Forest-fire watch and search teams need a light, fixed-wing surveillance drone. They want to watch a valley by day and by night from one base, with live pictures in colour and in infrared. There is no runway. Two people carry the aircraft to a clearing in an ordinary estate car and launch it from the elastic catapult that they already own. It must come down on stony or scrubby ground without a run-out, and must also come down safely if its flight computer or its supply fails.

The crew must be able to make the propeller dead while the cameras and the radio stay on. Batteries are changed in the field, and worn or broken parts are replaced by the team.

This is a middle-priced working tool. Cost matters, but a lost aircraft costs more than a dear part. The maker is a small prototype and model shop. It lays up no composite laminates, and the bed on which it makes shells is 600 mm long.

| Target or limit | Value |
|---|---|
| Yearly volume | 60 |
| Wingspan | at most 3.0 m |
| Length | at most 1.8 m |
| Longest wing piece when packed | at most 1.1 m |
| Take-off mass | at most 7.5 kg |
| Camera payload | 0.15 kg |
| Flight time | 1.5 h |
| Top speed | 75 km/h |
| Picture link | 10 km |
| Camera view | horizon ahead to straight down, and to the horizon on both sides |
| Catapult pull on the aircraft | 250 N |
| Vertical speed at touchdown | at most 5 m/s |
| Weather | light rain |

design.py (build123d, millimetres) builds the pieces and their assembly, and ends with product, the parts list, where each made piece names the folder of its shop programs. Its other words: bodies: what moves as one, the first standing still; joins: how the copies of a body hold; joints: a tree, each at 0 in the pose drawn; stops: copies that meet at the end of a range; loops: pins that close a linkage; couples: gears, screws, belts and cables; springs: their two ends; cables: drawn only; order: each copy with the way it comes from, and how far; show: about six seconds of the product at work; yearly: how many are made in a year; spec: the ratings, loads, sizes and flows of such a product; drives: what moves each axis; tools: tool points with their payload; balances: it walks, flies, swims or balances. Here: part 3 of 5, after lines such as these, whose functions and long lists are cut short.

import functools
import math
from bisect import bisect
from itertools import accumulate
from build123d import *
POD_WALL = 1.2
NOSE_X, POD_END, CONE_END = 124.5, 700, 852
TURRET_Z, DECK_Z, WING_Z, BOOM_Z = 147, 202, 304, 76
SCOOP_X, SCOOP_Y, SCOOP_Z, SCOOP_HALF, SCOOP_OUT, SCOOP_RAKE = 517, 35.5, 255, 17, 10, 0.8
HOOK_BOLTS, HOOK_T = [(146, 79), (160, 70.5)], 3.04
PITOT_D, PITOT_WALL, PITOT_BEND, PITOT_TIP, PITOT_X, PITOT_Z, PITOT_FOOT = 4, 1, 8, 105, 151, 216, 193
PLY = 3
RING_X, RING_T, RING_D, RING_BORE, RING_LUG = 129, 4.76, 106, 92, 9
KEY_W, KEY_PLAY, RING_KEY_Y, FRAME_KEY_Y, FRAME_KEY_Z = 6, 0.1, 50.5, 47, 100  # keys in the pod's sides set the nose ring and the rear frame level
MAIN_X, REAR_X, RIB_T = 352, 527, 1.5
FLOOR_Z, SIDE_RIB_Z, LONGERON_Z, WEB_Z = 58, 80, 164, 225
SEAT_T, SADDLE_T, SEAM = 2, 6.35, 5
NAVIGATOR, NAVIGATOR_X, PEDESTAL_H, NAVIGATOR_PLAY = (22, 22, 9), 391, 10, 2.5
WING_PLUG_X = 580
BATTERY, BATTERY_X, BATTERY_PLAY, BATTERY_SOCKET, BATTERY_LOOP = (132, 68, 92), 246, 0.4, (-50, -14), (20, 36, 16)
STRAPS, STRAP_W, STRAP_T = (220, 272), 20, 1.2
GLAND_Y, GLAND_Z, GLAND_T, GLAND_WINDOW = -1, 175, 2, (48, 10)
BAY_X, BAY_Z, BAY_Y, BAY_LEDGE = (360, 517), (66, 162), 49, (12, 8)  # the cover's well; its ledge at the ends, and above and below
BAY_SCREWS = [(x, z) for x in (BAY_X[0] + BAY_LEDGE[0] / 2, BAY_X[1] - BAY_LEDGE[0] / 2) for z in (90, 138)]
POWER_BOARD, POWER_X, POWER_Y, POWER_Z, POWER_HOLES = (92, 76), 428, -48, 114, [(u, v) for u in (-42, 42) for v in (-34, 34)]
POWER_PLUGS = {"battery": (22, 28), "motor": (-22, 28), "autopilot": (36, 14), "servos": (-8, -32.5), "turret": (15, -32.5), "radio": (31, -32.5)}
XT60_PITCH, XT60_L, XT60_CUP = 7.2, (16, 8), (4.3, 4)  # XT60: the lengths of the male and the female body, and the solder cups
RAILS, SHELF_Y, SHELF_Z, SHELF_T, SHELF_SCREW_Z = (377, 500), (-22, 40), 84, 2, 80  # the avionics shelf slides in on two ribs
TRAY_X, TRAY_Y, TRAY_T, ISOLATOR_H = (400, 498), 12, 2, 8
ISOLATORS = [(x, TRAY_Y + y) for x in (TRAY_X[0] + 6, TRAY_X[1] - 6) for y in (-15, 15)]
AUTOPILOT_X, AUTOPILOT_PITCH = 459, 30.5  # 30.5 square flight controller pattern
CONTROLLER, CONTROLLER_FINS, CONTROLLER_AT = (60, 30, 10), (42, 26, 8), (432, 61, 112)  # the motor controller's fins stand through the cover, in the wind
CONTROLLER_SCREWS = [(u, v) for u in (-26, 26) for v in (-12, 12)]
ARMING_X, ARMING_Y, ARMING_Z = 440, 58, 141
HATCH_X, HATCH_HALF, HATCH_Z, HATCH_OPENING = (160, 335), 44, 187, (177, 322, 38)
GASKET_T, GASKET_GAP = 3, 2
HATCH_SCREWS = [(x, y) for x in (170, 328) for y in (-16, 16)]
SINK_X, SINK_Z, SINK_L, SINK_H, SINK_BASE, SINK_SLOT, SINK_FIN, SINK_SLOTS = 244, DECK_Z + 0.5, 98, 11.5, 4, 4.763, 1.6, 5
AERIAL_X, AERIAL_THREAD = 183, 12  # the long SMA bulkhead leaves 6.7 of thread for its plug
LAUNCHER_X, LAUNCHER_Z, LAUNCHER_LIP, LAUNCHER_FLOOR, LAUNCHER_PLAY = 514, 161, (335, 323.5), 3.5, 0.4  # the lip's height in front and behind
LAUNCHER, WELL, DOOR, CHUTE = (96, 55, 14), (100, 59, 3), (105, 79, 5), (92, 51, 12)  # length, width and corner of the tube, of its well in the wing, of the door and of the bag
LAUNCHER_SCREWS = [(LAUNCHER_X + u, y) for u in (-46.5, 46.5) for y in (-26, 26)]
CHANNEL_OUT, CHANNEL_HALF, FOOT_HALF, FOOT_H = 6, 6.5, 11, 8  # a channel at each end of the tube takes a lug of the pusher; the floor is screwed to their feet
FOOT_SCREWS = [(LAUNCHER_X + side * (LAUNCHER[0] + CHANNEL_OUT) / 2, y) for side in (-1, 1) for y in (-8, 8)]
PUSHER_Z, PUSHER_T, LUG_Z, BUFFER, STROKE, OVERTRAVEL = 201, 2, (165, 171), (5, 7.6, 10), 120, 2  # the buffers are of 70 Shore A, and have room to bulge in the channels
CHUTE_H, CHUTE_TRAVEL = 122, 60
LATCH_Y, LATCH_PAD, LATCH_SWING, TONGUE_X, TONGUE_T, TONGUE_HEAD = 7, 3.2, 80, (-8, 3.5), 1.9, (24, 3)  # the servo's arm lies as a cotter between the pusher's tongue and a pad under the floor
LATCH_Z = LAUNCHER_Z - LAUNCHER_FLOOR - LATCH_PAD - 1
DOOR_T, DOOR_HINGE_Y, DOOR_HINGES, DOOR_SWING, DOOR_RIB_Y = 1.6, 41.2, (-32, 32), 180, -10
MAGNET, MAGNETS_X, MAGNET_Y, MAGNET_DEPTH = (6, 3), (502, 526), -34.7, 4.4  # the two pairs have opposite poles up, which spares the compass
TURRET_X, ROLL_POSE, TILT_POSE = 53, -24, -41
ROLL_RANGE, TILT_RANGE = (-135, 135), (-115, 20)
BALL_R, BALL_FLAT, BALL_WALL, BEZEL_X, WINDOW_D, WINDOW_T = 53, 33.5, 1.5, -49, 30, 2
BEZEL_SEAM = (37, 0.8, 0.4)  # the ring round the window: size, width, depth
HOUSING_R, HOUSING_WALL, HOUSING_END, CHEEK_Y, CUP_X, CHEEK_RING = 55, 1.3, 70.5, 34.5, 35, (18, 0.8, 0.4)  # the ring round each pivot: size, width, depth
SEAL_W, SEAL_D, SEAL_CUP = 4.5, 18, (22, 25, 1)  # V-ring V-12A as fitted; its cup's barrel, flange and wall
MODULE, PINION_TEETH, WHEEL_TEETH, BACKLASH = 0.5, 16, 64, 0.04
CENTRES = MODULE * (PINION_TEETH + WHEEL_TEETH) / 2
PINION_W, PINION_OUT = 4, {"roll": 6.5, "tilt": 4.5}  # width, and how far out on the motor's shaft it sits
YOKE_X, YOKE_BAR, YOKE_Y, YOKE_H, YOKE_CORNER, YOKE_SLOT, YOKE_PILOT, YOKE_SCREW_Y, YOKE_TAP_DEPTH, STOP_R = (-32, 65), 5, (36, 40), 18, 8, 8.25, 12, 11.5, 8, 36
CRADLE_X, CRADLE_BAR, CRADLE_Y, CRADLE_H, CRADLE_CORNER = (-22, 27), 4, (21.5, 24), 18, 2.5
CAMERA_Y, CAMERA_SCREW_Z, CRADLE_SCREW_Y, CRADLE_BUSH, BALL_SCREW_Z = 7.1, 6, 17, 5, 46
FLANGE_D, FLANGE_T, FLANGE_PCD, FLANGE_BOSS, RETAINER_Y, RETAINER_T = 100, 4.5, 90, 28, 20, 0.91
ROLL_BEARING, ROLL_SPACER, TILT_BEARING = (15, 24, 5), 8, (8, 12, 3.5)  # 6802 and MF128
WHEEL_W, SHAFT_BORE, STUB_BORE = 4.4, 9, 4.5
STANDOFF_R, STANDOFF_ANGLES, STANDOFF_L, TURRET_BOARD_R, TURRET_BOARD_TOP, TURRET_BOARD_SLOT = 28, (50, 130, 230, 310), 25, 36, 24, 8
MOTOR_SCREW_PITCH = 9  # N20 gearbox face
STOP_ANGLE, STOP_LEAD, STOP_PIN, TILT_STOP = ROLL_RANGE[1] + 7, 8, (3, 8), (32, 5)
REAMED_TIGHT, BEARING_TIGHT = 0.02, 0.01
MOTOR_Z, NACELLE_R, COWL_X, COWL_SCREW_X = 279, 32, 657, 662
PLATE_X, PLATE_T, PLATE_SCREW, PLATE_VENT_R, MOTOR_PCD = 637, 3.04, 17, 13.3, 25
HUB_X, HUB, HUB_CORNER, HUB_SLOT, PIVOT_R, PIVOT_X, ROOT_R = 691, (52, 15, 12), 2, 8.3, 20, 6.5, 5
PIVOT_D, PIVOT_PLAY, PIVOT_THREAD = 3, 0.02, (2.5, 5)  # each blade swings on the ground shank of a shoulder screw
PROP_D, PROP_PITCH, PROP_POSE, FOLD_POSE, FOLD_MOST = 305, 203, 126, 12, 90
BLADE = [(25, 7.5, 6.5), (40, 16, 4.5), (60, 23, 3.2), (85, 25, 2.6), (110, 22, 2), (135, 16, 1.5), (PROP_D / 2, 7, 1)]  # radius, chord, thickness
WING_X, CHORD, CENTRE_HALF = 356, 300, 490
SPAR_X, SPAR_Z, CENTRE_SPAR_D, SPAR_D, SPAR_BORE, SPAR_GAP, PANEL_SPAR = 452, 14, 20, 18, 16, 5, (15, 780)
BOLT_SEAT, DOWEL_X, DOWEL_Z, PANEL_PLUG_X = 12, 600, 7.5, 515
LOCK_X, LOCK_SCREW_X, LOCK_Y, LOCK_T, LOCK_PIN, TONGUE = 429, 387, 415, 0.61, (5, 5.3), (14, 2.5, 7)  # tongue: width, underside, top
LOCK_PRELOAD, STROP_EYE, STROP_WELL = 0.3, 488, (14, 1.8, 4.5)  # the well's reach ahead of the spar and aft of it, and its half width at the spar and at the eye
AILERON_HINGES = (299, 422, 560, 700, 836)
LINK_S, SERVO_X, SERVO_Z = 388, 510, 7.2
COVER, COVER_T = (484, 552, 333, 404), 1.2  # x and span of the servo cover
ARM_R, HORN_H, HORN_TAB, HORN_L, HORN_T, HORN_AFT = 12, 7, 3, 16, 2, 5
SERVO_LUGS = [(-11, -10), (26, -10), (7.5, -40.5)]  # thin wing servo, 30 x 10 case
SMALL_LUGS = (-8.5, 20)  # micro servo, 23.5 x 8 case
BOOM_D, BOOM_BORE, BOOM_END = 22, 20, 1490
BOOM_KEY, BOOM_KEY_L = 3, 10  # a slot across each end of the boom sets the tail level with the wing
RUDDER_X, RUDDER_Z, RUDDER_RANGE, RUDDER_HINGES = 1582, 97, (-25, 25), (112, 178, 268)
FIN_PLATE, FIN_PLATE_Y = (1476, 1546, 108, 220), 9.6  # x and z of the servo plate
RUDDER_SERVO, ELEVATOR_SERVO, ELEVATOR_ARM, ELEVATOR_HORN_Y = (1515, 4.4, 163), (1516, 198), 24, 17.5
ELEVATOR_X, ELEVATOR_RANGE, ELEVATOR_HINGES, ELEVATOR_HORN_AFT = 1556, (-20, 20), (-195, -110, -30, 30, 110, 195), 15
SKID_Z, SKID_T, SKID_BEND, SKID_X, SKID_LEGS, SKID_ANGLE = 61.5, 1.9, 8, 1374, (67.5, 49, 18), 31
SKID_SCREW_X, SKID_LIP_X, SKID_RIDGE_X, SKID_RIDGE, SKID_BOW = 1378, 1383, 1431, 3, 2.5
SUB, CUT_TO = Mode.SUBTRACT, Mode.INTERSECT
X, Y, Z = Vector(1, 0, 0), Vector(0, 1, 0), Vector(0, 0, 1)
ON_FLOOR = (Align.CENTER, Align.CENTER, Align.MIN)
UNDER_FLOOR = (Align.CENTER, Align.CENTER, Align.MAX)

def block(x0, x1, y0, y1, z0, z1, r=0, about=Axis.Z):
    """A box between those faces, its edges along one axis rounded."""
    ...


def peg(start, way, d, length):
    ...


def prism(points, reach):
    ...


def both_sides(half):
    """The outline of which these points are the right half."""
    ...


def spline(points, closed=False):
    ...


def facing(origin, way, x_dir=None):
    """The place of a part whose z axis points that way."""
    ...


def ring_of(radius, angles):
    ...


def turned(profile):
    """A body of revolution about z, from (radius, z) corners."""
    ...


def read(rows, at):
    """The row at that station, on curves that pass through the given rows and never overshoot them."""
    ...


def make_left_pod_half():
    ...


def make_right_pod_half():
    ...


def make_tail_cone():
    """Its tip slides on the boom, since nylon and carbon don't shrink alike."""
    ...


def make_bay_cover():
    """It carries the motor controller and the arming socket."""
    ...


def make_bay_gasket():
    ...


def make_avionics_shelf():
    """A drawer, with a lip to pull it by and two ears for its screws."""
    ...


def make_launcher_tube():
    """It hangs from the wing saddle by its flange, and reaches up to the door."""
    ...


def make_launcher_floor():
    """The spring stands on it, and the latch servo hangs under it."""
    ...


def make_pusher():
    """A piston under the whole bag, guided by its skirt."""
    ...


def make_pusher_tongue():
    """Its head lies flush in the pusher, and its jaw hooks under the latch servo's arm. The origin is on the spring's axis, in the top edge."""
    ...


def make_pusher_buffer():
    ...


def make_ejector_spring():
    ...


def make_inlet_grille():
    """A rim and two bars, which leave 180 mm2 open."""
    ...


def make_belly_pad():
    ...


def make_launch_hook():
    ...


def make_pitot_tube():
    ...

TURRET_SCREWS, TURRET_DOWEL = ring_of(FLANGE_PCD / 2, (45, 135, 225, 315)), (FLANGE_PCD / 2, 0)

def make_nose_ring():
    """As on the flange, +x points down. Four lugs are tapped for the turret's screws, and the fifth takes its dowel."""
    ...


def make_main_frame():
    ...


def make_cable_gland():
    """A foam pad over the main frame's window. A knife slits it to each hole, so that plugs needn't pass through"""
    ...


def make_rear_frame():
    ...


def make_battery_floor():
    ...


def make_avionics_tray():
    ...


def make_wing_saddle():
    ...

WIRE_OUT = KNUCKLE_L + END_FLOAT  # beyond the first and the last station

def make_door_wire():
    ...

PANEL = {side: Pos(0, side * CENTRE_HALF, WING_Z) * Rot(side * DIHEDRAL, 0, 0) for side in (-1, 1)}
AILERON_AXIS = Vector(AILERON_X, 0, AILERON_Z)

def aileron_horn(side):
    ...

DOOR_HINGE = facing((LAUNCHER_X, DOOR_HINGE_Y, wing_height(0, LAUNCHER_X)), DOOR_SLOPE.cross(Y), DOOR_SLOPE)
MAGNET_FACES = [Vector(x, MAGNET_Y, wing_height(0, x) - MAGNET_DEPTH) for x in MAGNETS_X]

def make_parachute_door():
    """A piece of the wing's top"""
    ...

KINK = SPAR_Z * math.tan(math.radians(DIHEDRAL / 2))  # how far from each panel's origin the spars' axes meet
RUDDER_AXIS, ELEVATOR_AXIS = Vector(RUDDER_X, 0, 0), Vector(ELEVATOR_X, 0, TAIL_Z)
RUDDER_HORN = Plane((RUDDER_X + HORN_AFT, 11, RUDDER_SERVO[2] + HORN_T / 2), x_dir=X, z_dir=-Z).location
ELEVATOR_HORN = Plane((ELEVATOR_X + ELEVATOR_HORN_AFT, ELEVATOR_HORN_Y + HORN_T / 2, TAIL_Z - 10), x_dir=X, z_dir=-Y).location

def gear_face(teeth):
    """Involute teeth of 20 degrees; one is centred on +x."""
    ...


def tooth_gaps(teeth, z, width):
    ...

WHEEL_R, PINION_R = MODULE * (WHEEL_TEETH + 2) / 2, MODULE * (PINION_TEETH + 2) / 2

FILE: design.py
SHAFT_X = TURRET_X + YOKE_X[1]  # the roll shaft's face, on which the yoke sits
BEARINGS_L = 2 * ROLL_BEARING[2] + ROLL_SPACER
SHAFT_SHOULDER = NOSE_X - SHAFT_X
SHAFT_GROOVE = SHAFT_SHOULDER + BEARINGS_L

SHAFT_END = SHAFT_GROOVE + 3
STUB_START, STUB_SHOULDER, STUB_WHEEL, STUB_FLATS, STUB_END = CRADLE_Y[0] - 0.5, CRADLE_Y[1] + 0.8, CRADLE_Y[0] + PINION_OUT["tilt"], YOKE_Y[1] - 1.6, YOKE_Y[1] + 4.6
STUB_COLLAR, STUB_FLAT_D, STUB_FLATS_W, STUB_RELIEF = 12, 10, YOKE_SLOT - 0.1, 6.9
CIRCLIP_GROOVE = (14.3, 1.1)  # for DIN 471 15 x 1
PINION_BORE, PINION_FLAT = 3.04, 1.02  # on the N20's 3 mm D shaft, with retaining compound
FLANGE_PINS = ring_of(STOP_R, (90 + STOP_LEAD + STOP_ANGLE, 90 + STOP_LEAD - STOP_ANGLE))
YOKE_PIN = ring_of(STOP_R, [STOP_LEAD])[0]


def flange_section():
    rim, seat, boss = FLANGE_D / 2, ROLL_BEARING[1] / 2, FLANGE_BOSS / 2
    return [(seat + 0.3, 0), (rim - 0.5, 0), (rim, 0.5), (rim, FLANGE_T), (boss, FLANGE_T), (boss, BEARINGS_L + 1.2), (boss - 0.3, BEARINGS_L + 1.5),
            (seat - 0.8, BEARINGS_L + 1.5), (seat - 0.8, BEARINGS_L), (seat, BEARINGS_L), (seat, 0.3)]


def make_roll_flange():
    """Its front face is z = 0 and its +x points down, to the motor."""
    with BuildPart() as flange:
        add(turned(flange_section()))
        with Locations(*TURRET_SCREWS):
            Hole(1.7)
        with Locations(*ring_of(STANDOFF_R, STANDOFF_ANGLES)):
            Hole(1.5)
        with Locations((0, RETAINER_Y), (0, -RETAINER_Y)):
            Hole(1.25)
        with Locations(*FLANGE_PINS, TURRET_DOWEL):
            Hole((STOP_PIN[0] - REAMED_TIGHT) / 2)
        with Locations((CENTRES, 0)):
            Hole(2.1)
            with GridLocations(0, MOTOR_SCREW_PITCH, 1, 2):
                Hole(0.9)
    return flange.part


def make_bearing_retainer():
    with BuildPart() as retainer:
        with BuildSketch() as flat:
            Circle(14.5)
            SlotCenterToCenter(2 * RETAINER_Y, 8, rotation=90)
            Circle(11, mode=SUB)
            with Locations((0, RETAINER_Y), (0, -RETAINER_Y)):
                Circle(1.45, mode=SUB)
        extrude(amount=RETAINER_T)
    return retainer.part


def spacer_section():
    inner, outer = ROLL_BEARING[1] / 2 - 1.3, ROLL_BEARING[1] / 2 - 0.05
    return [(inner, 0), (outer, 0), (outer, ROLL_SPACER), (inner, ROLL_SPACER)]


def make_bearing_spacer():
    return turned(spacer_section())


def shaft_section():
    bore, pilot, journal, groove, groove_end = SHAFT_BORE / 2, YOKE_PILOT / 2 - 0.02, ROLL_BEARING[0] / 2, CIRCLIP_GROOVE[0] / 2, SHAFT_GROOVE + CIRCLIP_GROOVE[1]
    return [(bore, -3), (pilot - 0.4, -3), (pilot, -2.6), (pilot, 0), (WHEEL_R, 0), (WHEEL_R, WHEEL_W), (8.7, WHEEL_W), (8.7, SHAFT_SHOULDER), (journal, SHAFT_SHOULDER), (journal, SHAFT_GROOVE),
            (groove, SHAFT_GROOVE), (groove, groove_end), (journal, groove_end), (journal, SHAFT_END - 0.4), (journal - 0.4, SHAFT_END), (bore, SHAFT_END)]


def make_roll_shaft():
    with BuildPart() as shaft:
        add(turned(shaft_section()))
        add(tooth_gaps(WHEEL_TEETH, 0, WHEEL_W), mode=SUB)
        with Locations((0, YOKE_SCREW_Y), (0, -YOKE_SCREW_Y)):
            Hole(1.25)
    return shaft.part


def make_pinion():
    with BuildPart() as pinion:
        extrude(gear_face(PINION_TEETH), amount=PINION_W, dir=Z)
        with BuildSketch():
            Circle(PINION_BORE / 2)
            with Locations((0, PINION_FLAT + 1)):
                Rectangle(4, 2, mode=SUB)
        extrude(amount=PINION_W, mode=SUB)
    return pinion.part


def stub_section(wheel):
    """z is the distance from the middle of the ball. A thread M8 x 0.75 ends it."""
    journal, collar, flat, bore = TILT_BEARING[0] / 2, STUB_COLLAR / 2, STUB_FLAT_D / 2, 0 if wheel else STUB_BORE / 2
    middle = [(WHEEL_R, STUB_WHEEL), (WHEEL_R, STUB_WHEEL + PINION_W), (collar, STUB_WHEEL + PINION_W)] if wheel else [(collar, STUB_WHEEL)]
    return [(bore, STUB_START), (journal - 0.3, STUB_START), (journal, STUB_START + 0.3), (journal, STUB_SHOULDER), (4.6, STUB_SHOULDER), (4.6, STUB_WHEEL), *middle, (collar, YOKE_Y[0]), (flat, YOKE_Y[0]),
            (flat, STUB_FLATS), (STUB_RELIEF / 2, STUB_FLATS), (STUB_RELIEF / 2, STUB_FLATS + 1.3), (4, STUB_FLATS + 1.3), (4, STUB_END - 0.4), (3.6, STUB_END), (bore, STUB_END)]


def tilt_stub(wheel):
    with BuildPart() as stub:
        add(turned(stub_section(wheel)))
        if wheel:
            add(tooth_gaps(WHEEL_TEETH, STUB_WHEEL, PINION_W), mode=SUB)
        add([block(side * STUB_FLATS_W / 2, side * 8, -8, 8, YOKE_Y[0], STUB_END) for side in (-1, 1)], mode=SUB)  # two flats key it to the yoke
    return stub.part


def make_tilt_gear_stub():
    return tilt_stub(True)


def make_tilt_cable_stub():
    return tilt_stub(False)


SEAL_Y = YOKE_Y[0] - SEAL_W  # the face on which a V-ring's lip runs


def seal_cup_section():
    """z is the distance from the middle of the ball."""
    (barrel, flange, wall), hole = SEAL_CUP, STUB_COLLAR / 2 + 0.4
    r, floor, top = barrel / 2 - 0.1, SEAL_Y - wall, BALL_FLAT + 0.8
    return [(hole, floor), (r - 0.3, floor), (r, floor + 0.3), (r, BALL_FLAT), (flange / 2, BALL_FLAT), (flange / 2, top), (barrel / 2 - wall, top), (barrel / 2 - wall, SEAL_Y), (hole, SEAL_Y)]


def make_seal_cup():
    return turned(seal_cup_section())


def make_yoke():
    (front, back), (inner, outer) = YOKE_X, YOKE_Y
    with BuildPart() as yoke:
        with BuildSketch():
            with Locations(((front + back) / 2, 0)):
                Rectangle(back - front, 2 * outer)
            with Locations((back - YOKE_BAR - 60, 0)):
                RectangleRounded(120, 2 * inner, YOKE_CORNER, mode=SUB)
        extrude(amount=YOKE_H / 2, both=True)
        add(block(-YOKE_SLOT / 2, YOKE_SLOT / 2, -50, 50, -STUB_FLAT_D / 2, 20), mode=SUB)  # the stubs drop into these slots
        with Locations(Plane.YZ.offset(back)):
            Hole(YOKE_PILOT / 2, YOKE_BAR + 1)
            with Locations((YOKE_SCREW_Y, 0), (-YOKE_SCREW_Y, 0)):
                Hole(1.45, YOKE_BAR + 1)
            with Locations(YOKE_PIN):
                Hole((STOP_PIN[0] - REAMED_TIGHT) / 2, STOP_PIN[1] / 2 + 0.6)
        add([peg((front, side * (inner + outer) / 2, 0), X, 2, YOKE_TAP_DEPTH) for side in (-1, 1)] + [peg((back - YOKE_BAR / 2, side * outer, 0), Y * -side, 2, YOKE_TAP_DEPTH) for side in (-1, 1)], mode=SUB)
    return yoke.part


def make_turret_housing():
    """The left half, with its cheek; turned over, it is the right one."""
    def capsule(r, end):
        with BuildPart() as body:
            with BuildSketch():
                with BuildLine():
                    CenterArc((0, 0), r, 90, 90)
                    Polyline((-r, 0), (end, 0), (end, r), (0, r))
                make_face()
            revolve(axis=Axis.X)
        return body.part

    slot = lambda grow: block(-80, CUP_X + grow, -CHEEK_Y - grow, CHEEK_Y + grow, -70, 70, 11 + grow)
    (front, back), (inner, outer) = YOKE_X, YOKE_Y
    screw_y, screw_x = -(inner + outer) / 2, back - YOKE_BAR / 2
    keep = [slot(HOUSING_WALL) & block(12, 99, -99, 99, -99, 99), block(-60, front, -60, 0, -4.5, 4.5), peg((screw_x, -outer, 0), -Y, 7.5, 20)]
    with BuildPart() as housing:
        add(capsule(HOUSING_R, HOUSING_END) & block(-99, 99, -99, -0.1, -99, 99))
        add(slot(0), mode=SUB)
        add(capsule(HOUSING_R - HOUSING_WALL, HOUSING_END + 1).cut(*keep), mode=SUB)
        add(peg((0, 0, 0), -Y, CHEEK_RING[0] + CHEEK_RING[1], 60).cut(peg((0, 0, 0), -Y, CHEEK_RING[0] - CHEEK_RING[1], 60), capsule(HOUSING_R - CHEEK_RING[2], HOUSING_END)), mode=SUB)
        add(Solid.make_sphere(BALL_R + 2.2, Plane.XZ) & block(5, 99, -inner - 0.5, 1, -99, 99), mode=SUB)
        add([peg((front + 1, screw_y, 0), -X, 2.4, 5), peg((front - 2.5, screw_y, 0), -X, 4.3, 12), peg((screw_x, -outer + 1, 0), -Y, 2.4, 20), peg((screw_x, -outer - 11, 0), -Y, 4.4, 9)], mode=SUB)
    return housing.part


def make_camera_cradle():
    (front, back), (inner, outer) = CRADLE_X, CRADLE_Y
    with BuildPart() as cradle:
        with BuildSketch():
            with Locations(((front + back) / 2, 0)):
                Rectangle(back - front, 2 * outer)
            with Locations((front + CRADLE_BAR + 30, 0)):
                RectangleRounded(60, 2 * inner, CRADLE_CORNER, mode=SUB)
        extrude(amount=CRADLE_H / 2, both=True)
        add([peg((0, -30, 0), Y, TILT_BEARING[1] - BEARING_TIGHT, 60), peg((CENTRES, 0, 0), Y, 4.2, 30)] + [peg((CENTRES, 0, side * MOTOR_SCREW_PITCH / 2), Y, 1.8, 30) for side in (-1, 1)], mode=SUB)
        with Locations(Plane.YZ.offset(front + CRADLE_BAR)):
            with GridLocations(2 * CAMERA_Y, 2 * CAMERA_SCREW_Z, 2, 2):
                Hole(1.2, CRADLE_BAR + 1)
            with GridLocations(2 * CRADLE_SCREW_Y, 0, 2, 1):
                Hole(1.2, CRADLE_BAR + 1)
            with GridLocations(2 * CAMERA_Y, 0, 2, 1):
                Hole(CRADLE_BUSH / 2, CRADLE_BAR + 1)  # the cameras' leads
    return cradle.part


def ball(wall, front=BEZEL_X):
    return Solid.make_sphere(BALL_R - wall, Plane.XZ.rotated((0, 100, 0))) & block(front + wall, 60, -BALL_FLAT + wall, BALL_FLAT - wall, -60, 60)


def make_ball_front():
    bosses = [peg((1, 0, side * BALL_SCREW_Z), -X, 7.5, 40) for side in (-1, 1)] + [peg((BEZEL_X, 0, 0), X, WINDOW_D + 4, 3.6)]
    bosses += [block(-60, CRADLE_X[0], side * (CRADLE_SCREW_Y - 2.7), side * (CRADLE_SCREW_Y + 2.7), -3, 3, 2, Axis.X) for side in (-1, 1)]
    with BuildPart() as shell:
        add(ball(0) & block(-60, 0, -60, 60, -60, 60))
        add((peg((-3, 0, 0), X, 2 * (BALL_R - BALL_WALL - 0.3), 5).fuse(peg((-3, 0, 0), X, 2 * BALL_R - 2, 2.5)).cut(peg((-4, 0, 0), X, 2 * (BALL_R - BALL_WALL - 1.4), 7))
             & block(-9, 9, -29, 29, -60, 60)).cut(block(-9, 9, -4.5, 4.5, -60, 60)) & block(-0.6, 9, -60, 60, -60, 60))  # lip
        add(ball(BALL_WALL).cut(*bosses, block(-3, 9, -29, 29, -60, 60).cut(peg((-4, 0, 0), X, 2 * (BALL_R - BALL_WALL - 1.4), 14))) & block(-60, 0, -60, 60, -60, 60), mode=SUB)
        add([peg((BEZEL_X - 1, 0, 0), X, WINDOW_D + 0.3, WINDOW_T + 1.4), peg((0, -40, 0), Y, SEAL_CUP[0], 80)], mode=SUB)
        add(peg((BEZEL_X, 0, 0), X, WINDOW_D - 2.4, 4), mode=SUB)
        with BuildSketch(Plane.YZ.offset(BEZEL_X)):
            Circle((BEZEL_SEAM[0] + BEZEL_SEAM[1]) / 2)
            Circle((BEZEL_SEAM[0] - BEZEL_SEAM[1]) / 2, mode=SUB)
        extrude(amount=BEZEL_SEAM[2], mode=SUB)
        add([peg((0, 0, side * BALL_SCREW_Z), -X, 3.5, 5.5) for side in (-1, 1)] + [peg((CRADLE_X[0], side * CRADLE_SCREW_Y, 0), -X, 1.8, 8) for side in (-1, 1)], mode=SUB)
    return shell.part


def make_ball_back():
    stop = math.radians(-sum(TILT_RANGE) / 2)
    at = Vector(TILT_STOP[0] * math.sin(stop), BALL_FLAT - 1, TILT_STOP[0] * math.cos(stop))
    with BuildPart() as shell:
        add(ball(0) & block(0, 60, -60, 60, -60, 60))
        add(ball(BALL_WALL).cut(*[peg((-1, 0, side * BALL_SCREW_Z), X, 7.5, 40) for side in (-1, 1)], peg(at, -Y, 2 * TILT_STOP[1], 1.5)), mode=SUB)
        add(peg(at, Y, TILT_STOP[1], 5))  # meets the yoke's arm just beyond each end of the tilt
        add([peg((0, -40, 0), Y, SEAL_CUP[0], 80)] + [peg((-1, 0, side * BALL_SCREW_Z), X, 2.9, 6).fuse(peg((4, 0, side * BALL_SCREW_Z), X, 5.2, 40)) for side in (-1, 1)], mode=SUB)
    return shell.part


def make_turret_board():
    """As on the flange, +x points down; the slot passes the roll motor and the ball's harness."""
    with BuildPart() as board:
        with BuildSketch() as flat:
            Circle(TURRET_BOARD_R)
            with Locations((-TURRET_BOARD_TOP, 0)):
                Rectangle(20, 80, align=(Align.MAX, Align.CENTER), mode=SUB)
            with Locations((30, 0)):
                SlotCenterToCenter(60, 2 * TURRET_BOARD_SLOT, mode=SUB)
            with Locations(*ring_of(STANDOFF_R, STANDOFF_ANGLES)):
                Circle(1.6, mode=SUB)
        extrude(amount=1.6)
    return board.part


def make_power_board():
    with BuildPart() as board:
        with BuildSketch():
            RectangleRounded(*POWER_BOARD, 3)
            with Locations(*POWER_HOLES):
                Circle(1.6, mode=SUB)
            with Locations(POWER_PLUGS["battery"], POWER_PLUGS["motor"]):
                with GridLocations(XT60_PITCH, 0, 2, 1):
                    Circle(2.25, mode=SUB)  # for the solder cups of an XT60
        extrude(amount=1.6)
    return board.part


# ---- Propeller hub. z runs along the shaft, x along the blades.

def make_propeller_hub():
    length, width, height = HUB
    with BuildPart() as hub:
        with BuildSketch():
            RectangleRounded(length, width, HUB_CORNER)
            with Locations((PIVOT_R - ROOT_R + 10, 0), (ROOT_R - PIVOT_R - 10, 0)):
                Rectangle(20, HUB_SLOT, mode=SUB)  # forks for 8 mm blade roots
            Circle(2.5, mode=SUB)
        extrude(amount=height)
        add([peg((side * PIVOT_R, -width, PIVOT_X), Y, PIVOT_D, 2 * width) for side in (-1, 1)], mode=SUB)  # reamed through both ears
        add(peg((0, 0, 5), Y, 4, 10), mode=SUB)  # set screw, on the shaft's flat
    return hub.part


# ---- Bought parts, modelled simply

HEADS = {1.6: (3, 1.5), 2: (3.8, 1.5), 2.5: (4.5, 2), 3: (5.5, 2.5), 6: (10, 5)}  # ISO 4762: head, key
BUTTONS = {2.5: (4.7, 1.4, 1.5), 3: (5.7, 1.65, 2), 4: (7.6, 2.2, 2.5)}  # ISO 7380: head, height, key
NUTS = {2: (4, 1.6), 2.5: (5, 2), 3: (5.5, 2.4), 5: (8, 4.7)}  # ISO 4032: across flats, height
CLEVIS_L = 18


def with_key_socket(body, top, key, depth):
    with BuildPart() as screw:
        add(body)
        with BuildSketch(Plane.XY.offset(top)):
            RegularPolygon(key / 2, 6, major_radius=False)
        extrude(amount=-depth, mode=SUB)
    return screw.part


def shank(d, length):
    return [(0, -length), (0.38 * d, -length), (d / 2, 0.12 * d - length), (d / 2, 0)]


def make_cap_screw(d, length):
    head, key = HEADS[d]
    return with_key_socket(turned([*shank(d, length), (head / 2, 0), (head / 2, 0.9 * d), (0.46 * head, d), (0, d)]), d, key, 0.55 * d)


def make_button_screw(d, length):
    head, height, key = BUTTONS[d]
    return with_key_socket(turned([*shank(d, length), (head / 2, 0), (head / 2, 0.15 * height), (0.45 * head, 0.42 * height), (0.34 * head, 0.78 * height), (0.22 * head, height), (0, height)]), height, key, 0.6 * height)


def make_shoulder_screw():
    """Its plain shank is as long as the hub is wide."""
    (d, length), r = PIVOT_THREAD, (PIVOT_D - PIVOT_PLAY) / 2
    thread = [(radius, z - HUB[1]) for radius, z in shank(d, length)]
    return with_key_socket(turned([*thread, (r, -HUB[1]), (r, 0), (2.5, 0), (2.5, 2.2), (2.2, 2.5), (0, 2.5)]), 2.5, 2, 1.5)


def make_tapping_screw(length):
    with BuildPart() as screw:
        add(turned([(0, -length), (0.2, -length), (1.1, 1.76 - length), (1.1, 0), (2.1, 0), (2.1, 1), (1.4, 1.8), (0, 1.8)]))
        add([block(-1, 1, -0.25, 0.25, 0.8, 2), block(-0.25, 0.25, -1, 1, 0.8, 2)], mode=SUB)
    return screw.part


def make_set_screw(d, length):
    return with_key_socket(turned([*shank(d, length), (0, 0)]), 0, d / 2, 1.5)


def make_nut(d, flats=None, height=None):
    flats, height = (flats, height) if flats else NUTS[d]
    with BuildPart() as nut:
        with BuildSketch():
            RegularPolygon(flats / 2, 6, major_radius=False)
            Circle(d / 2, mode=SUB)
        extrude(amount=height)
    return nut.part


def make_lock_nut(d, overall):
    flats, height = NUTS[d]
    with BuildPart() as nut:
        add(make_nut(d))
        add(turned([(d / 2, height), (0.47 * flats, height), (0.4 * flats, overall), (d / 2, overall)]))
    return nut.part


def make_tube(bore, d, length, z=0):
    return turned([(bore / 2, z), (d / 2, z), (d / 2, z + length), (bore / 2, z + length)])


def make_spar(d, length):
    """Its chamfered ends lead it through the ribs."""
    with BuildPart() as spar:
        add(make_tube(SPAR_BORE, d, length))
        chamfer(spar.edges().filter_by(GeomType.CIRCLE).group_by(SortBy.RADIUS)[-1], 0.5)
    return spar.part


def make_boom():
    length, half = BOOM_END - REAR_X, (BOOM_KEY + KEY_PLAY) / 2
    with BuildPart() as boom:
        add(make_tube(BOOM_BORE, BOOM_D, length))
        add([block(-BOOM_D, BOOM_D, -half, half, *ends) for ends in ((0, PLY), (length - BOOM_KEY_L, length))], mode=SUB)
    return boom.part


def make_insert(d, length):
    return make_tube(d, d + 1, length, -length)


def make_dowel(d, length):
    return turned([(0, 0), (0.4 * d, 0), (d / 2, 0.1 * d), (d / 2, length - 0.1 * d), (0.4 * d, length), (0, length)])


def make_threaded_rod(length):
    return turned([*shank(2.5, length), (0, 0)])


def make_standoff():
    with BuildPart() as standoff:
        with BuildSketch():
            RegularPolygon(2.75, 6, major_radius=False)
        extrude(amount=STANDOFF_L)
        Cylinder(1.5, 5, align=UNDER_FLOOR)
        add(peg((0, 0, STANDOFF_L), -Z, 3, 7), mode=SUB)
    return standoff.part


def make_isolator():
    with BuildPart() as isolator:
        Cylinder(4, ISOLATOR_H, align=ON_FLOOR)
        Cylinder(1.5, 6, align=UNDER_FLOOR)
        add(peg((0, 0, ISOLATOR_H), -Z, 3, 4), mode=SUB)
    return isolator.part


def make_circlip():
    with BuildPart() as ring:
        with BuildSketch():
            with Locations((0, 0.44)):
                Circle(8.9)
            with Locations((-3.35, -4.3), (3.35, -4.3)):
                Rectangle(3.4, 10.7, align=(Align.CENTER, Align.MAX))
            Circle(10.75, mode=CUT_TO)
            Circle(7.15, mode=SUB)
            Rectangle(3.3, 15, align=(Align.CENTER, Align.MAX), mode=SUB)
            with Locations((-3.35, -8.4), (3.35, -8.4)):
                Circle(0.85, mode=SUB)
        extrude(amount=1)
    return ring.part


def make_tilt_outer_ring():
    bore, d, width = TILT_BEARING
    return turned([(4.85, 0), (d / 2, 0), (d / 2, width - 0.8), (6.8, width - 0.8), (6.8, width), (4.85, width)])


def make_lip_seal():
    """Its body grips the stub, and its lip is drawn into the cup."""
    bore, r = STUB_COLLAR / 2 - 0.2, SEAL_D / 2
    return turned([(bore, 1.1), (r - 0.8, -0.45), (r, -0.45), (r - 1.8, 1.2), (r, 1.6), (r - 0.7, SEAL_W), (bore, SEAL_W)])


N20_W = 12  # width
N20_H = 10  # thickness over the flats
N20_GEARS = 9  # gearbox length
N20_CAN = 15  # motor length behind the gearbox
N20_BACK = 32  # length behind the front, terminals or encoder included
N20_SHAFT = 3  # shaft diameter
N20_FLAT = 2.5  # shaft over its flat
N20_SHAFT_L = 10  # shaft length from the front
N20_BOSS = 4  # boss round the shaft, diameter
N20_BOSS_H = 0.8  # boss height
N20_APART = 9  # the two M1.6 threads, centre to centre
N20_ENCODER = 12  # width of the encoder's board, 0 without


def make_n20_motor():
    end = -N20_GEARS - N20_CAN
    top = Align.CENTER, Align.CENTER, Align.MAX
    with BuildPart() as motor:
        Box(N20_W, N20_H, 1.5, align=top)  # front plate
        with Locations((0, 0, -N20_GEARS + 1)):
            Box(N20_W, N20_H, 1, align=top)
        with Locations((N20_W / 2 - 1.1, 1.1 - N20_H / 2, -0.5), (1.1 - N20_W / 2, N20_H / 2 - 1.1, -0.5)):
            Cylinder(1, N20_GEARS - 1, align=top)  # posts between the plates
        with Locations((-1.8, -1.8, 0.8 - N20_GEARS)):
            Cylinder(2.9, 3.2, align=(Align.CENTER, Align.CENTER, Align.MIN))  # a middle gear
        Cylinder(N20_BOSS / 2, N20_BOSS_H, align=(Align.CENTER, Align.CENTER, Align.MIN))
        Cylinder(N20_SHAFT / 2 + 0.03, 4, mode=Mode.SUBTRACT)
        with Locations((-N20_APART / 2, 0, 0), (N20_APART / 2, 0, 0)):
            Cylinder(0.8, 4, mode=Mode.SUBTRACT)
        with BuildSketch(Plane.XY.offset(-N20_GEARS)):
            Circle(N20_W / 2)
            Rectangle(N20_W + 1, N20_H, mode=Mode.INTERSECT)
        extrude(amount=-N20_CAN)
        with Locations((0, 0, end)):
            Cylinder(2.5, 1, align=top)  # rear bearing
        with Locations((-4, 0, end), (4, 0, end)):
            Box(0.4, 1.8, 3, align=top)  # terminals
        if N20_ENCODER:
            with Locations((0, 0, end - 2)):
                Box(N20_ENCODER, N20_H, 1, align=top)
                Cylinder(0.5, 4, align=top)
            with Locations((0, 0, -N20_BACK)):
                Cylinder(3.8, 3, align=(Align.CENTER, Align.CENTER, Align.MIN))  # magnet on the motor's rear shaft
    return motor.part


def make_n20_shaft():
    with BuildPart() as shaft:
        with Locations((0, 0, -4.5)):
            Cylinder(N20_SHAFT / 2, N20_SHAFT_L + 4.5, align=(Align.CENTER, Align.CENTER, Align.MIN))
        with Locations((0, N20_FLAT - N20_SHAFT / 2, N20_BOSS_H + 0.2)):
            Box(N20_SHAFT, N20_SHAFT, N20_SHAFT_L, align=(Align.CENTER, Align.MIN, Align.MIN), mode=Mode.SUBTRACT)
        with BuildSketch(Plane.XY.offset(-4.5)):
            Circle(3.3)
            with PolarLocations(3.5, 22):
                Rectangle(0.9, 0.5)  # teeth of the last gear
        extrude(amount=2.8)
    return shaft.part


def make_camera(lens):
    """Its back is z = 0, and it looks along +z."""
    with BuildPart() as camera:
        Box(19, 13.8, 12, align=ON_FLOOR)
        add(turned([(0, 12), (lens / 2, 12), (lens / 2, 23), (lens / 2 - 1.5, 23), (lens / 2 - 2, 22.2), (0, 22.8)]))
        with GridLocations(2 * CAMERA_SCREW_Z, 0, 2, 1):
            Cylinder(1, 10, mode=SUB)
    return camera.part


def make_servo_case():
    """A thin wing servo: its output's axis is z, and the arm swings in z = 0."""
    with BuildPart() as case:
        add(block(-5, 5, -7.5, 22.5, -37, -3, 1))
        add([block(-0.75, 0.75, -14, 29, -13.5, -6.5, 2.5, Axis.X), block(-0.75, 0.75, 4, 11, -43.5, -30, 2.5, Axis.X)])
        add([peg((0, 0, -7), Z, 5.1, 5)] + [peg((-2, u, v), X, 2.3, 4) for u, v in SERVO_LUGS], mode=SUB)
    return case.part


def make_micro_servo_case():
    with BuildPart() as case:
        add(block(-4, 4, -6, 17.5, -20.5, -2.5, 1))
        add(block(-4, 4, SMALL_LUGS[0] - 2.5, SMALL_LUGS[1] + 2.5, -6.7, -5.2, 1))
        add([peg((0, 0, -7), Z, 5.1, 5)] + [peg((0, u, -7), Z, 2.3, 4) for u in SMALL_LUGS], mode=SUB)
    return case.part


def make_servo_output():
    with BuildPart() as output:
        with BuildSketch():
            Polygon((0, -3.2), (ARM_R, -2.4), (ARM_R, 2.4), (0, 3.2), align=None)
            with Locations((ARM_R, 0)):
                Circle(2.4)
                Circle(0.85, mode=SUB)
        extrude(amount=1, both=True)
        Cylinder(3.5, 4)
        Cylinder(2.5, 6.9, align=UNDER_FLOOR)
    return output.part


def make_clevis():
    """Its pin lies along z through the origin, and the rod comes in from +x."""
    with BuildPart() as clevis:
        add(peg((7, 0, 0), X, 5, CLEVIS_L - 7))
        with BuildSketch():
            with Locations((3.5, 0)):
                SlotCenterToCenter(7, 4.4)
        extrude(amount=2.5, both=True)
        add([block(-3, 7.2, -3, 3, -1.2, 1.2), peg((0, 0, -3), Z, 1.56, 6), peg((8, 0, 0), X, 2.5, 11)], mode=SUB)
    return clevis.part


def make_motor_stator():
    with BuildPart() as stator:
        add(turned([(2.55, 0), (18, 0), (18, 6), (7, 7), (7, 10), (17.5, 10), (17.5, 32), (2.55, 32)]))
        with PolarLocations(MOTOR_PCD / 2, 4, 45):
            Cylinder(1.5, 12, mode=SUB)
        with Locations(*ring_of(PLATE_VENT_R - 0.5, (0, 90, 180))):
            Cylinder(4, 16, mode=SUB)  # windows in line with the plate's; the leads leave by the fourth
        with Locations((0, 0, 9)):
            with PolarLocations(14, 12):
                Box(8, 1.5, 24, align=ON_FLOOR, mode=SUB)  # gaps between the windings
    return stator.part


def make_motor_bell():
    seat = HUB_X - PLATE_X - PLATE_T
    with BuildPart() as bell:
        add(turned([(0, 1), (2.5, 1), (2.5, 34), (18, 34), (18, 8), (21, 8), (21, 36), (16, 41), (7, 41), (7, seat), (2.5, seat), (2.5, seat + HUB[2] + 7.5), (0, seat + HUB[2] + 7.5)]))
        with PolarLocations(12, 6):
            Cylinder(3, 90, align=ON_FLOOR, mode=SUB)
        add(block(-3, 3, 2, 3, seat + 2, seat + 8), mode=SUB)
    return bell.part


def make_propeller_blade():
    """Its pivot is the y axis; it runs out along x, and z points aft. Two heels at its root stop it square to the shaft and along it."""
    sections = []
    for r in (BLADE[0][0] + (PROP_D / 2 - BLADE[0][0]) * k / 16 for k in range(17)):
        (chord, thick), twist = read(BLADE, r), math.atan(PROP_PITCH / (2 * math.pi * r))
        place = Plane((r - PIVOT_R, 0, 0), x_dir=(0, math.cos(twist), -math.sin(twist)), z_dir=X)
        sections.append(Wire([spline([place.from_local_coords((u * chord / 2, side * v * thick / 2 * (1 + 0.25 * u))) for u, v in ring_of(1, range(0, 181, 30))]) for side in (-1, 1)]))
    with BuildPart() as blade:
        with BuildSketch(Plane.XZ):
            Circle(ROOT_R - 0.2)
            Polygon((-ROOT_R, 0.5 - ROOT_R), (6, 0.5 - ROOT_R), (6, ROOT_R), (1.5, ROOT_R), (0, 0), (-ROOT_R, -1.5), align=None)
        extrude(amount=4, both=True)
        add(Solid.make_loft(sections))
        add(peg((0, -5, 0), Y, PIVOT_D + 0.1, 10), mode=SUB)
    return blade.part


def make_module(size, r=2, holes=(), d=3, depth=None):
    """A boxed unit that stands on z = 0, with holes up from its underside."""
    with BuildPart() as unit:
        with BuildSketch():
            RectangleRounded(*size[:2], r)
        extrude(amount=size[2])
        if holes:
            with Locations(*holes):
                Cylinder(d / 2, depth or size[2], align=ON_FLOOR, mode=SUB)
    return unit.part


AUTOPILOT_HOLES = [(u * AUTOPILOT_PITCH / 2, v * AUTOPILOT_PITCH / 2) for u in (-1, 1) for v in (-1, 1)]


def make_autopilot():
    with BuildPart() as stack:
        for z in (3, 9):
            add(block(-27, 27, -18, 18, z, z + 1.6, 2))
        add([peg((x, y, 0), Z, 5, 10) for x, y in AUTOPILOT_HOLES] + [block(-26, -18.5, -12, 12, 10, 17), block(18.5, 26, -12, 12, 10, 17), block(-6, 6, -6, 6, 10, 12)])  # posts, servo headers, processor
        add([peg((x, y, 0), Z, 3, 6) for x, y in AUTOPILOT_HOLES], mode=SUB)
    return stack.part


def keyed(half):
    """The nose of an XT60 or MR60 plug. The chamfered end is minus."""
    return both_sides([(half, 3.2), (1.8 - half, 3.2), (-half, 1.4)])


XT60, MR60 = keyed(6.8), keyed(9.3)


def make_motor_controller():
    """Its case lies under z = 0 and its fins above. The motor's plug goes into its +x end."""
    (length, width, height), (fin_l, fins_w, fin_h) = CONTROLLER, CONTROLLER_FINS
    with BuildPart() as controller:
        add(block(-length / 2, length / 2, -width / 2, width / 2, -height, 0, 1))
        with GridLocations(0, (fins_w - 1.2) / 7, 1, 8):
            Box(fin_l - 0.4, 1.2, fin_h, align=ON_FLOOR)
        add([peg((u, v, 0), -Z, 3, 6) for u, v in CONTROLLER_SCREWS] + [prism([(length / 2, u, v - height / 2) for u, v in MR60], X * -8)], mode=SUB)
    return controller.part


def make_battery():
    (length, width, height), (band, span, rise) = BATTERY, BATTERY_LOOP
    with BuildPart() as pack:
        with BuildSketch(Plane.YZ):
            with Locations((0, height / 2)):
                RectangleRounded(width, height, 4)
        extrude(amount=length / 2, both=True)
        with BuildSketch(Plane.YZ):  # the lifting loop
            with Locations((0, height)):
                RectangleRounded(span + 2 * STRAP_T, 2 * (rise + STRAP_T), 10 + STRAP_T)
                RectangleRounded(span, 2 * rise, 10, mode=SUB)
        extrude(amount=band / 2, both=True)
        add(prism([(BATTERY_SOCKET[0] - v, BATTERY_SOCKET[1] + u, height) for u, v in XT60], Z * -8), mode=SUB)
    return pack.part


def make_battery_strap():
    length, width, height = BATTERY
    with BuildPart() as strap:
        with BuildSketch(Plane.YZ):
            with Locations((0, (height - PLY) / 2)):
                RectangleRounded(width + 2 * STRAP_T, height + PLY + 2 * STRAP_T, 1.5)
                RectangleRounded(width, height + PLY, 0.3, mode=SUB)
            with Locations((0, height + STRAP_T)):
                Rectangle(width - 1, 2 * STRAP_T)  # the ends overlap right across the top
        extrude(amount=STRAP_W / 2, both=True)
    return strap.part


def make_parachute():
    with BuildPart() as pack:
        with BuildSketch():
            RectangleRounded(*CHUTE)
        extrude(amount=CHUTE_H)
        fillet(pack.edges().filter_by(Plane.XY), 4)
    return pack.part


def make_magnet():
    r, height = MAGNET[0] / 2, MAGNET[1]
    return turned([(0, 0), (r - 0.15, 0), (r, 0.2), (r, height - 0.2), (r - 0.15, height), (0, height)])


def make_socket():
    """A keyed six-pole socket with its face at z = 0."""
    with BuildPart() as socket:
        Box(16.2, 8.2, 9, align=UNDER_FLOOR)
        add(prism([(-7, -3, 0), (7, -3, 0), (7, 1.5, 0), (5.5, 3, 0), (-7, 3, 0)], Z * -5), mode=SUB)
    return socket.part


def make_plug():
    with BuildPart() as plug:
        Box(16.2, 8.2, 7, align=ON_FLOOR)
        add(prism([(-6.9, -2.9, 0), (6.9, -2.9, 0), (6.9, 1.45, 0), (5.45, 2.9, 0), (-6.9, 2.9, 0)], Z * -4.8))
    return plug.part


def make_arming_socket():
    with BuildPart() as socket:
        Box(16, 8.4, 13, align=UNDER_FLOOR)
        with BuildSketch():
            RectangleRounded(34, 15.7, 3)
            with GridLocations(25, 0, 2, 1):
                Circle(1.25, mode=SUB)
        extrude(amount=2)
        add(prism([(x, y, 2) for x, y in XT60], Z * -8), mode=SUB)
    return socket.part


def plug_nose(outline=XT60):
    """It grips in its socket."""
    return prism([(x, y + math.copysign(0.02, y), 0) for x, y in outline], Z * -7.5)


def make_xt60_male():
    """Both halves of the connector have their origin in the face where they meet."""
    with BuildPart() as male:
        Box(16, 8.4, XT60_L[0], align=UNDER_FLOOR)
        add([peg((side * XT60_PITCH / 2, 0, -XT60_L[0]), -Z, *XT60_CUP) for side in (-1, 1)])
        add(prism([(x, y, 0) for x, y in XT60], Z * -8), mode=SUB)
    return male.part


def make_xt60_female():
    with BuildPart() as female:
        Box(16, 8.4, XT60_L[1], align=ON_FLOOR)
        add([plug_nose(), *(peg((side * XT60_PITCH / 2, 0, XT60_L[1]), Z, *XT60_CUP) for side in (-1, 1))])
    return female.part


def make_motor_plug():
    with BuildPart() as plug:
        Box(20.6, 8.4, 9, align=ON_FLOOR)
        add(plug_nose(MR60))
    return plug.part


def make_arming_plug():
    with BuildPart() as plug:
        Box(16, 8.4, 3.5, align=ON_FLOOR)
        add(plug_nose())
        with BuildSketch(Plane.XZ):  # a ring for a finger stands clear of the skin, edge on to the wind
            Rectangle(14, 12, align=(Align.CENTER, Align.MIN))
            with Locations((0, 19)):
                Circle(11.5)
                Circle(9, mode=SUB)
        extrude(amount=1.5, both=True)
    return plug.part


def make_battery_plug():
    """Its leads leave toward -y."""
    with BuildPart() as plug:
        add(block(-8, 8, -7, 4.2, 0, 14, 1.5))
        add(plug_nose())
    return plug.part


def make_aerial_socket():
    return turned([(0, -AERIAL_THREAD), (3.175, -AERIAL_THREAD), (3.175, 0), (4.5, 0), (4.5, 2), (3.4, 3), (3.4, 12), (2.5, 12), (2.5, 18), (0, 18)])


def make_aerial():
    lean = math.radians(2)
    with BuildPart() as aerial:
        add(turned([(2.5, 0), (3.4, 0), (3.2, 9), (0, 9), (0, 6.5), (2.5, 6.5)]))
        add(Solid.make_cone(2.9, 2, 80, Plane((0, 0, 8), z_dir=(math.sin(lean), 0, math.cos(lean)))))
        add(Solid.make_sphere(2.4).moved(Pos(80 * math.sin(lean), 0, 8 + 80 * math.cos(lean))))
    return aerial.part


# ---- Where the pieces lie. A screw's place has its z axis pointing out of the work.

SIDES = (-1, 1)
HERE, AFT = Location(), Rot(0, 90, 0)


def spot(place, x=0, y=0, z=0):
    return (place * Pos(x, y, z)).position


def aim(place, way=Z):
    return spot(place, *way) - spot(place)


def spread(place, points, z=0, way=Z):
    return [place * facing((u, v, z), way, X) for u, v in points]


# Pod
FRAME_FACE = {x: Plane.YZ.offset(x).location for x in (MAIN_X, REAR_X)}
POWER_PLACE = facing((POWER_X, POWER_Y, POWER_Z), Y, -X)
# The board has the male half for the battery and the female one for the motor, so that no live pin stands bare. On both, plus is toward the shunt
XT60_PLACES = [POWER_PLACE * facing((*POWER_PLUGS[plug], 1.6 + length), way, along) for plug, length, way, along in zip(("battery", "motor"), XT60_L, (Z, -Z), (-X, X))]

BAY_PLACES, SHELF_PLACES = [facing((x, BAY_Y, z), Y) for x, z in BAY_SCREWS], [facing((x, SHELF_Y[1], SHELF_SCREW_Z), Y) for x in RAILS]
HOOK_PLACES = [facing((x, HOOK_T / 2, z), Y) for x, z in HOOK_BOLTS]
TRAY_Z = SHELF_Z + SHELF_T + ISOLATOR_H
HATCH_PLACES = spread(HERE, HATCH_SCREWS, HATCH_Z)
AERIAL_PLACE = Pos(AERIAL_X, 0, SINK_Z)
ARMING_PLACE = facing((ARMING_X, ARMING_Y, ARMING_Z), Y, X)
CONTROLLER_PLACE = facing(CONTROLLER_AT, Y, X)
MOTOR_PLUG = CONTROLLER_PLACE * facing((CONTROLLER[0] / 2, 0, -CONTROLLER[2] / 2), X, Y)
LATCH, EJECTOR, CHUTE_PLACE = facing((LAUNCHER_X, LATCH_Y, LATCH_Z), Z, -Y), Pos(LAUNCHER_X, 0, LAUNCHER_Z), Pos(LAUNCHER_X, 0, PUSHER_Z)
DOOR_AXIS = Pos(0, 0, WING_Z) * DOOR_HINGE * facing((DOOR_HINGES[0] - WIRE_OUT, 0, 0), X)
BATTERY_PLUG = facing((BATTERY_X + BATTERY_SOCKET[0], BATTERY_SOCKET[1], FLOOR_Z + PLY + BATTERY[2]), Z, Y)
PITOT_END = (PITOT_X, 0, PITOT_FOOT - 4)
# size and place of the boxed units
TRIGGER, AIRSPEED, RECEIVER, THERMAL_PAD = (28, 22, 14), (22, 18, 10), (22, 34, 9), (50, 24, 3)
TRIGGER_PLACE, NAVIGATOR_PLACE = Pos(415, TRAY_Y, TRAY_Z + TRAY_T), Pos(NAVIGATOR_X, 0, WING_Z + PEDESTAL_H)
AIRSPEED_PLACE, RECEIVER_PLACE = (Pos(385.5, y, SHELF_Z + SHELF_T) for y in (-6, 22))

# Turret
FLANGE = Pos(NOSE_X, 0, TURRET_Z) * AFT
YOKE = Pos(TURRET_X, 0, TURRET_Z) * Rot(ROLL_POSE, 0, 0)
BALL = YOKE * Rot(0, TILT_POSE, 0)
ROLL_BEARINGS = [FLANGE * Pos(0, 0, z) for z in (0, ROLL_BEARING[2] + ROLL_SPACER)]
STUBS = [YOKE * facing((0, 0, 0), Y * side, X) for side in SIDES]
TILT_BEARINGS = [stub * Pos(0, 0, STUB_SHOULDER - TILT_BEARING[2]) for stub in STUBS]
GEAR_MOTORS = [FLANGE * facing((CENTRES, 0, FLANGE_T), -Z, Y), BALL * facing((CENTRES, CRADLE_Y[0], 0), Y, Z)]
MOTOR_SHAFTS = [motor * Rot(0, 0, 180 / PINION_TEETH + pose * WHEEL_TEETH / PINION_TEETH) for motor, pose in zip(GEAR_MOTORS, (ROLL_POSE, TILT_POSE))]
MOTOR_SCREWS = [(side * MOTOR_SCREW_PITCH / 2, 0) for side in SIDES]
CAMERAS = [BALL * facing((CRADLE_X[0], side * CAMERA_Y, 0), -X, Z) for side in SIDES]
HOUSINGS = [YOKE, YOKE * Rot(180, 0, 0)]
BALL_JOINT = [BALL * facing((0, 0, side * BALL_SCREW_Z), X) for side in SIDES]
STANDOFFS = ring_of(STANDOFF_R, STANDOFF_ANGLES)
TURRET_BOARD = FLANGE * Pos(0, 0, FLANGE_T + STANDOFF_L)

# Motor
MOTOR_PLATE = facing((PLATE_X, 0, MOTOR_Z), X, Y)
PLATE_HOLES = [(u * PLATE_SCREW, v * PLATE_SCREW) for u in SIDES for v in SIDES]
PROPELLER = Pos(HUB_X, 0, MOTOR_Z) * AFT * Rot(0, 0, PROP_POSE)
PIVOTS = [PROPELLER * Rot(0, 0, turn) * Pos(PIVOT_R, 0, PIVOT_X) for turn in (180, 0)]

# Wing and tail
JOINERS = [facing((SPAR_X, side * (CENTRE_HALF - KINK), WING_Z + SPAR_Z), Z, Y * side) for side in SIDES]
PLUGS = [Pos(WING_PLUG_X, 0, WING_Z), *(facing((PANEL_PLUG_X, side * CENTRE_HALF, WING_Z + SPAR_Z), Y * side, X) for side in SIDES)]
UNDER_LOCK = [facing((x, side * LOCK_Y, WING_Z + LOCK_PRELOAD - LOCK_T), -Z) for x in (LOCK_SCREW_X, LOCK_X) for side in SIDES]
SKID_PLACE = facing((SKID_SCREW_X, 0, SKID_Z - SKID_T - 5), -Z)
PLATE_OUTSIDE = FIN_PLATE_Y + COVER_T

# Linkages: the left and the right aileron, the rudder, the elevator
SURFACES = ("left aileron", "right aileron", "rudder", "elevator")
ELEVATOR_OUTPUT = (ELEVATOR_SERVO[0], ELEVATOR_HORN_Y, ELEVATOR_SERVO[1])
SERVO_CASES = [*(PANEL[side] * facing((SERVO_X, side * LINK_S, SERVO_Z), Y * side, Z * side) for side in SIDES), facing(RUDDER_SERVO, Z, Y), facing(ELEVATOR_OUTPUT, Y, Z)]
SERVO_ARMS = [case * Rot(0, 0, turn) for case, turn in zip(SERVO_CASES, (0, 180, 0, ELEVATOR_ARM + 90))]
HORNS = [*(PANEL[side] * aileron_horn(side) for side in SIDES), RUDDER_HORN, ELEVATOR_HORN]
HINGES = [*(PANEL[side] * facing(AILERON_AXIS + Y * side * (AILERON_HINGES[0] - WIRE_OUT), Y * side) for side in SIDES),
          facing(RUDDER_AXIS + Z * (RUDDER_HINGES[0] - WIRE_OUT), Z), facing(ELEVATOR_AXIS + Y * (ELEVATOR_HINGES[0] - WIRE_OUT), Y)]
ROD_LENGTHS, CLEVIS_PIN = (50, 50, 50, 90), (1.6, 5)
ROD_ENDS = [(spot(arm, ARM_R), spot(horn, z=HORN_T / 2)) for arm, horn in zip(SERVO_ARMS, HORNS)]
CLEVISES = [facing(a, aim(arm), b - a) for arm, ends in zip(SERVO_ARMS, ROD_ENDS) for a, b in (ends, ends[::-1])]
RODS = [facing((a + b) / 2, b - a) * Pos(0, 0, length / 2) for (a, b), length in zip(ROD_ENDS, ROD_LENGTHS)]
LUG_SCREWS = [case * facing((0.75 * up, u, v), X * up) for case, up in zip(SERVO_CASES, (-1, 1, -1)) for u, v in SERVO_LUGS] + spread(SERVO_CASES[3], [(0, u) for u in SMALL_LUGS], -5.2)

if __name__ == "__main__":
    button = {(d, length): make_button_screw(d, length) for d, length in ((2.5, 4), (2.5, 8), (3, 5), (3, 6), (3, 8), (3, 10), (3, 20), (4, 16), (4, 25))}
    cap = {(d, length): make_cap_screw(d, length) for d, length in ((1.6, 4), (1.6, 6), (2, 8), (2, 16), (2.5, 10), (6, 20))}
    tapping, nut, insert = make_tapping_screw(6.5), make_nut(3), make_insert(3, 5)
    servo_case, servo_output, stop_pin = make_servo_case(), make_servo_output(), make_dowel(*STOP_PIN)
    assembly = Compound(children=[
        HERE * make_left_pod_half(),  # Left pod half-1
        HERE * make_right_pod_half(),  # Right pod half-1
        HERE * make_tail_cone(),  # Tail cone-1
        HERE * make_belly_pad(),  # Belly pad-1
        *[Pos(0, 0, SCOOP_Z) * Rot(turn, 0, 0) * Pos(0, 0, -SCOOP_Z) * make_inlet_grille() for turn in (0, 180)],  # Inlet grille
        FLANGE * Pos(0, 0, RING_X - NOSE_X) * make_nose_ring(),  # Nose ring-1
        FRAME_FACE[MAIN_X] * make_main_frame(),  # Main frame-1
        FRAME_FACE[MAIN_X] * Pos(0, 0, -GLAND_T) * make_cable_gland(),  # Cable gland-1
        FRAME_FACE[REAR_X] * make_rear_frame(),  # Rear frame-1
        Pos(0, 0, FLOOR_Z) * make_battery_floor(),  # Battery floor-1
        Pos(0, 0, WING_Z - SEAT_T - SADDLE_T) * make_wing_saddle(),  # Wing saddle-1
        Plane.XZ.offset(-HOOK_T / 2).location * make_launch_hook(),  # Launch hook-1
        *[place * Pos(0, 0, -HOOK_T) * insert for place in HOOK_PLACES],  # Hook insert
        *[place * button[3, 8] for place in HOOK_PLACES],  # Hook screw
        Pos(PITOT_TIP, 0, PITOT_Z) * make_pitot_tube(),  # Pitot tube-1

        HERE * make_launcher_tube(),  # Launcher tube-1
        *[place * button[3, 8] for place in spread(HERE, LAUNCHER_SCREWS, WING_Z)],  # Launcher screw
        HERE * make_launcher_floor(),  # Launcher floor-1
        *[place * make_tapping_screw(9.5) for place in spread(HERE, FOOT_SCREWS, LAUNCHER_Z - LAUNCHER_FLOOR, -Z)],  # Launcher floor screw
        *[LATCH * facing((-0.75, u, v), -X) * tapping for u, v in SERVO_LUGS],  # Latch screw
        EJECTOR * make_ejector_spring(),  # Ejector spring-1
        HERE * make_pusher(),  # Pusher-1
        facing((LAUNCHER_X, TONGUE_T / 2, PUSHER_Z), -Y, X) * make_pusher_tongue(),  # Pusher tongue-1
        *[Pos(LAUNCHER_X + side * (LAUNCHER[0] + CHANNEL_OUT - 2 * POD_WALL) / 2, 0, LUG_Z[1]) * make_pusher_buffer() for side in SIDES],  # Pusher buffer
        CHUTE_PLACE * make_parachute(),  # Parachute-1
        Pos(0, 0, WING_Z) * make_parachute_door(),  # Parachute door-1
        DOOR_AXIS * make_door_wire(),  # Door wire-1
        *[facing(face + Z * WING_Z, way) * make_magnet() for way in (-Z, Z) for face in MAGNET_FACES],  # Door magnet

        Pos(BATTERY_X, 0, FLOOR_Z + PLY) * make_battery(),  # Battery-1
        *[Pos(x, 0, FLOOR_Z + PLY) * make_battery_strap() for x in STRAPS],  # Battery strap
        BATTERY_PLUG * make_battery_plug(),  # Battery plug-1
        POWER_PLACE * make_power_board(),  # Power board-1
        *[place * insert for place in spread(POWER_PLACE, POWER_HOLES)],  # Power board insert
        *[place * button[3, 6] for place in spread(POWER_PLACE, POWER_HOLES, 1.6)],  # Power board screw
        *[place * make_xt60_male() for place in XT60_PLACES],  # XT60 male
        *[place * make_xt60_female() for place in XT60_PLACES],  # XT60 female
        HERE * make_bay_cover(),  # Bay cover-1
        Plane.XZ.offset(-BAY_Y - GASKET_T).location * make_bay_gasket(),  # Bay gasket-1
        *[place * insert for place in BAY_PLACES],  # Bay insert
        *[place * Pos(0, 0, 4) * button[3, 8] for place in BAY_PLACES],  # Bay screw
        CONTROLLER_PLACE * make_motor_controller(),  # Motor controller-1
        *[place * button[3, 6] for place in spread(CONTROLLER_PLACE, CONTROLLER_SCREWS, 2)],  # Controller screw
        MOTOR_PLUG * make_motor_plug(),  # Motor plug-1
        ARMING_PLACE * make_arming_socket(),  # Arming socket-1
        ARMING_PLACE * Pos(0, 0, 2) * make_arming_plug(),  # Arming plug-1
        *[place * tapping for place in spread(ARMING_PLACE, [(side * 12.5, 0) for side in SIDES], 2)],  # Arming socket screw
        HERE * make_avionics_shelf(),  # Avionics shelf-1
        *[place * insert for place in SHELF_PLACES],  # Shelf insert
        *[place * Pos(0, 0, SHELF_T) * button[3, 6] for place in SHELF_PLACES],  # Shelf screw
        *[place * make_isolator() for place in spread(HERE, ISOLATORS, SHELF_Z + SHELF_T)],  # Isolator
        *[place * nut for place in spread(HERE, ISOLATORS, SHELF_Z, -Z)],  # Isolator nut
        Pos(0, TRAY_Y, TRAY_Z) * make_avionics_tray(),  # Avionics tray-1
        *[place * button[3, 5] for place in spread(HERE, ISOLATORS, TRAY_Z + TRAY_T)],  # Tray screw
        Pos(AUTOPILOT_X, TRAY_Y, TRAY_Z + TRAY_T) * make_autopilot(),  # Autopilot-1
        *[place * button[3, 6] for place in spread(Pos(AUTOPILOT_X, TRAY_Y, 0), AUTOPILOT_HOLES, TRAY_Z, -Z)],  # Autopilot screw
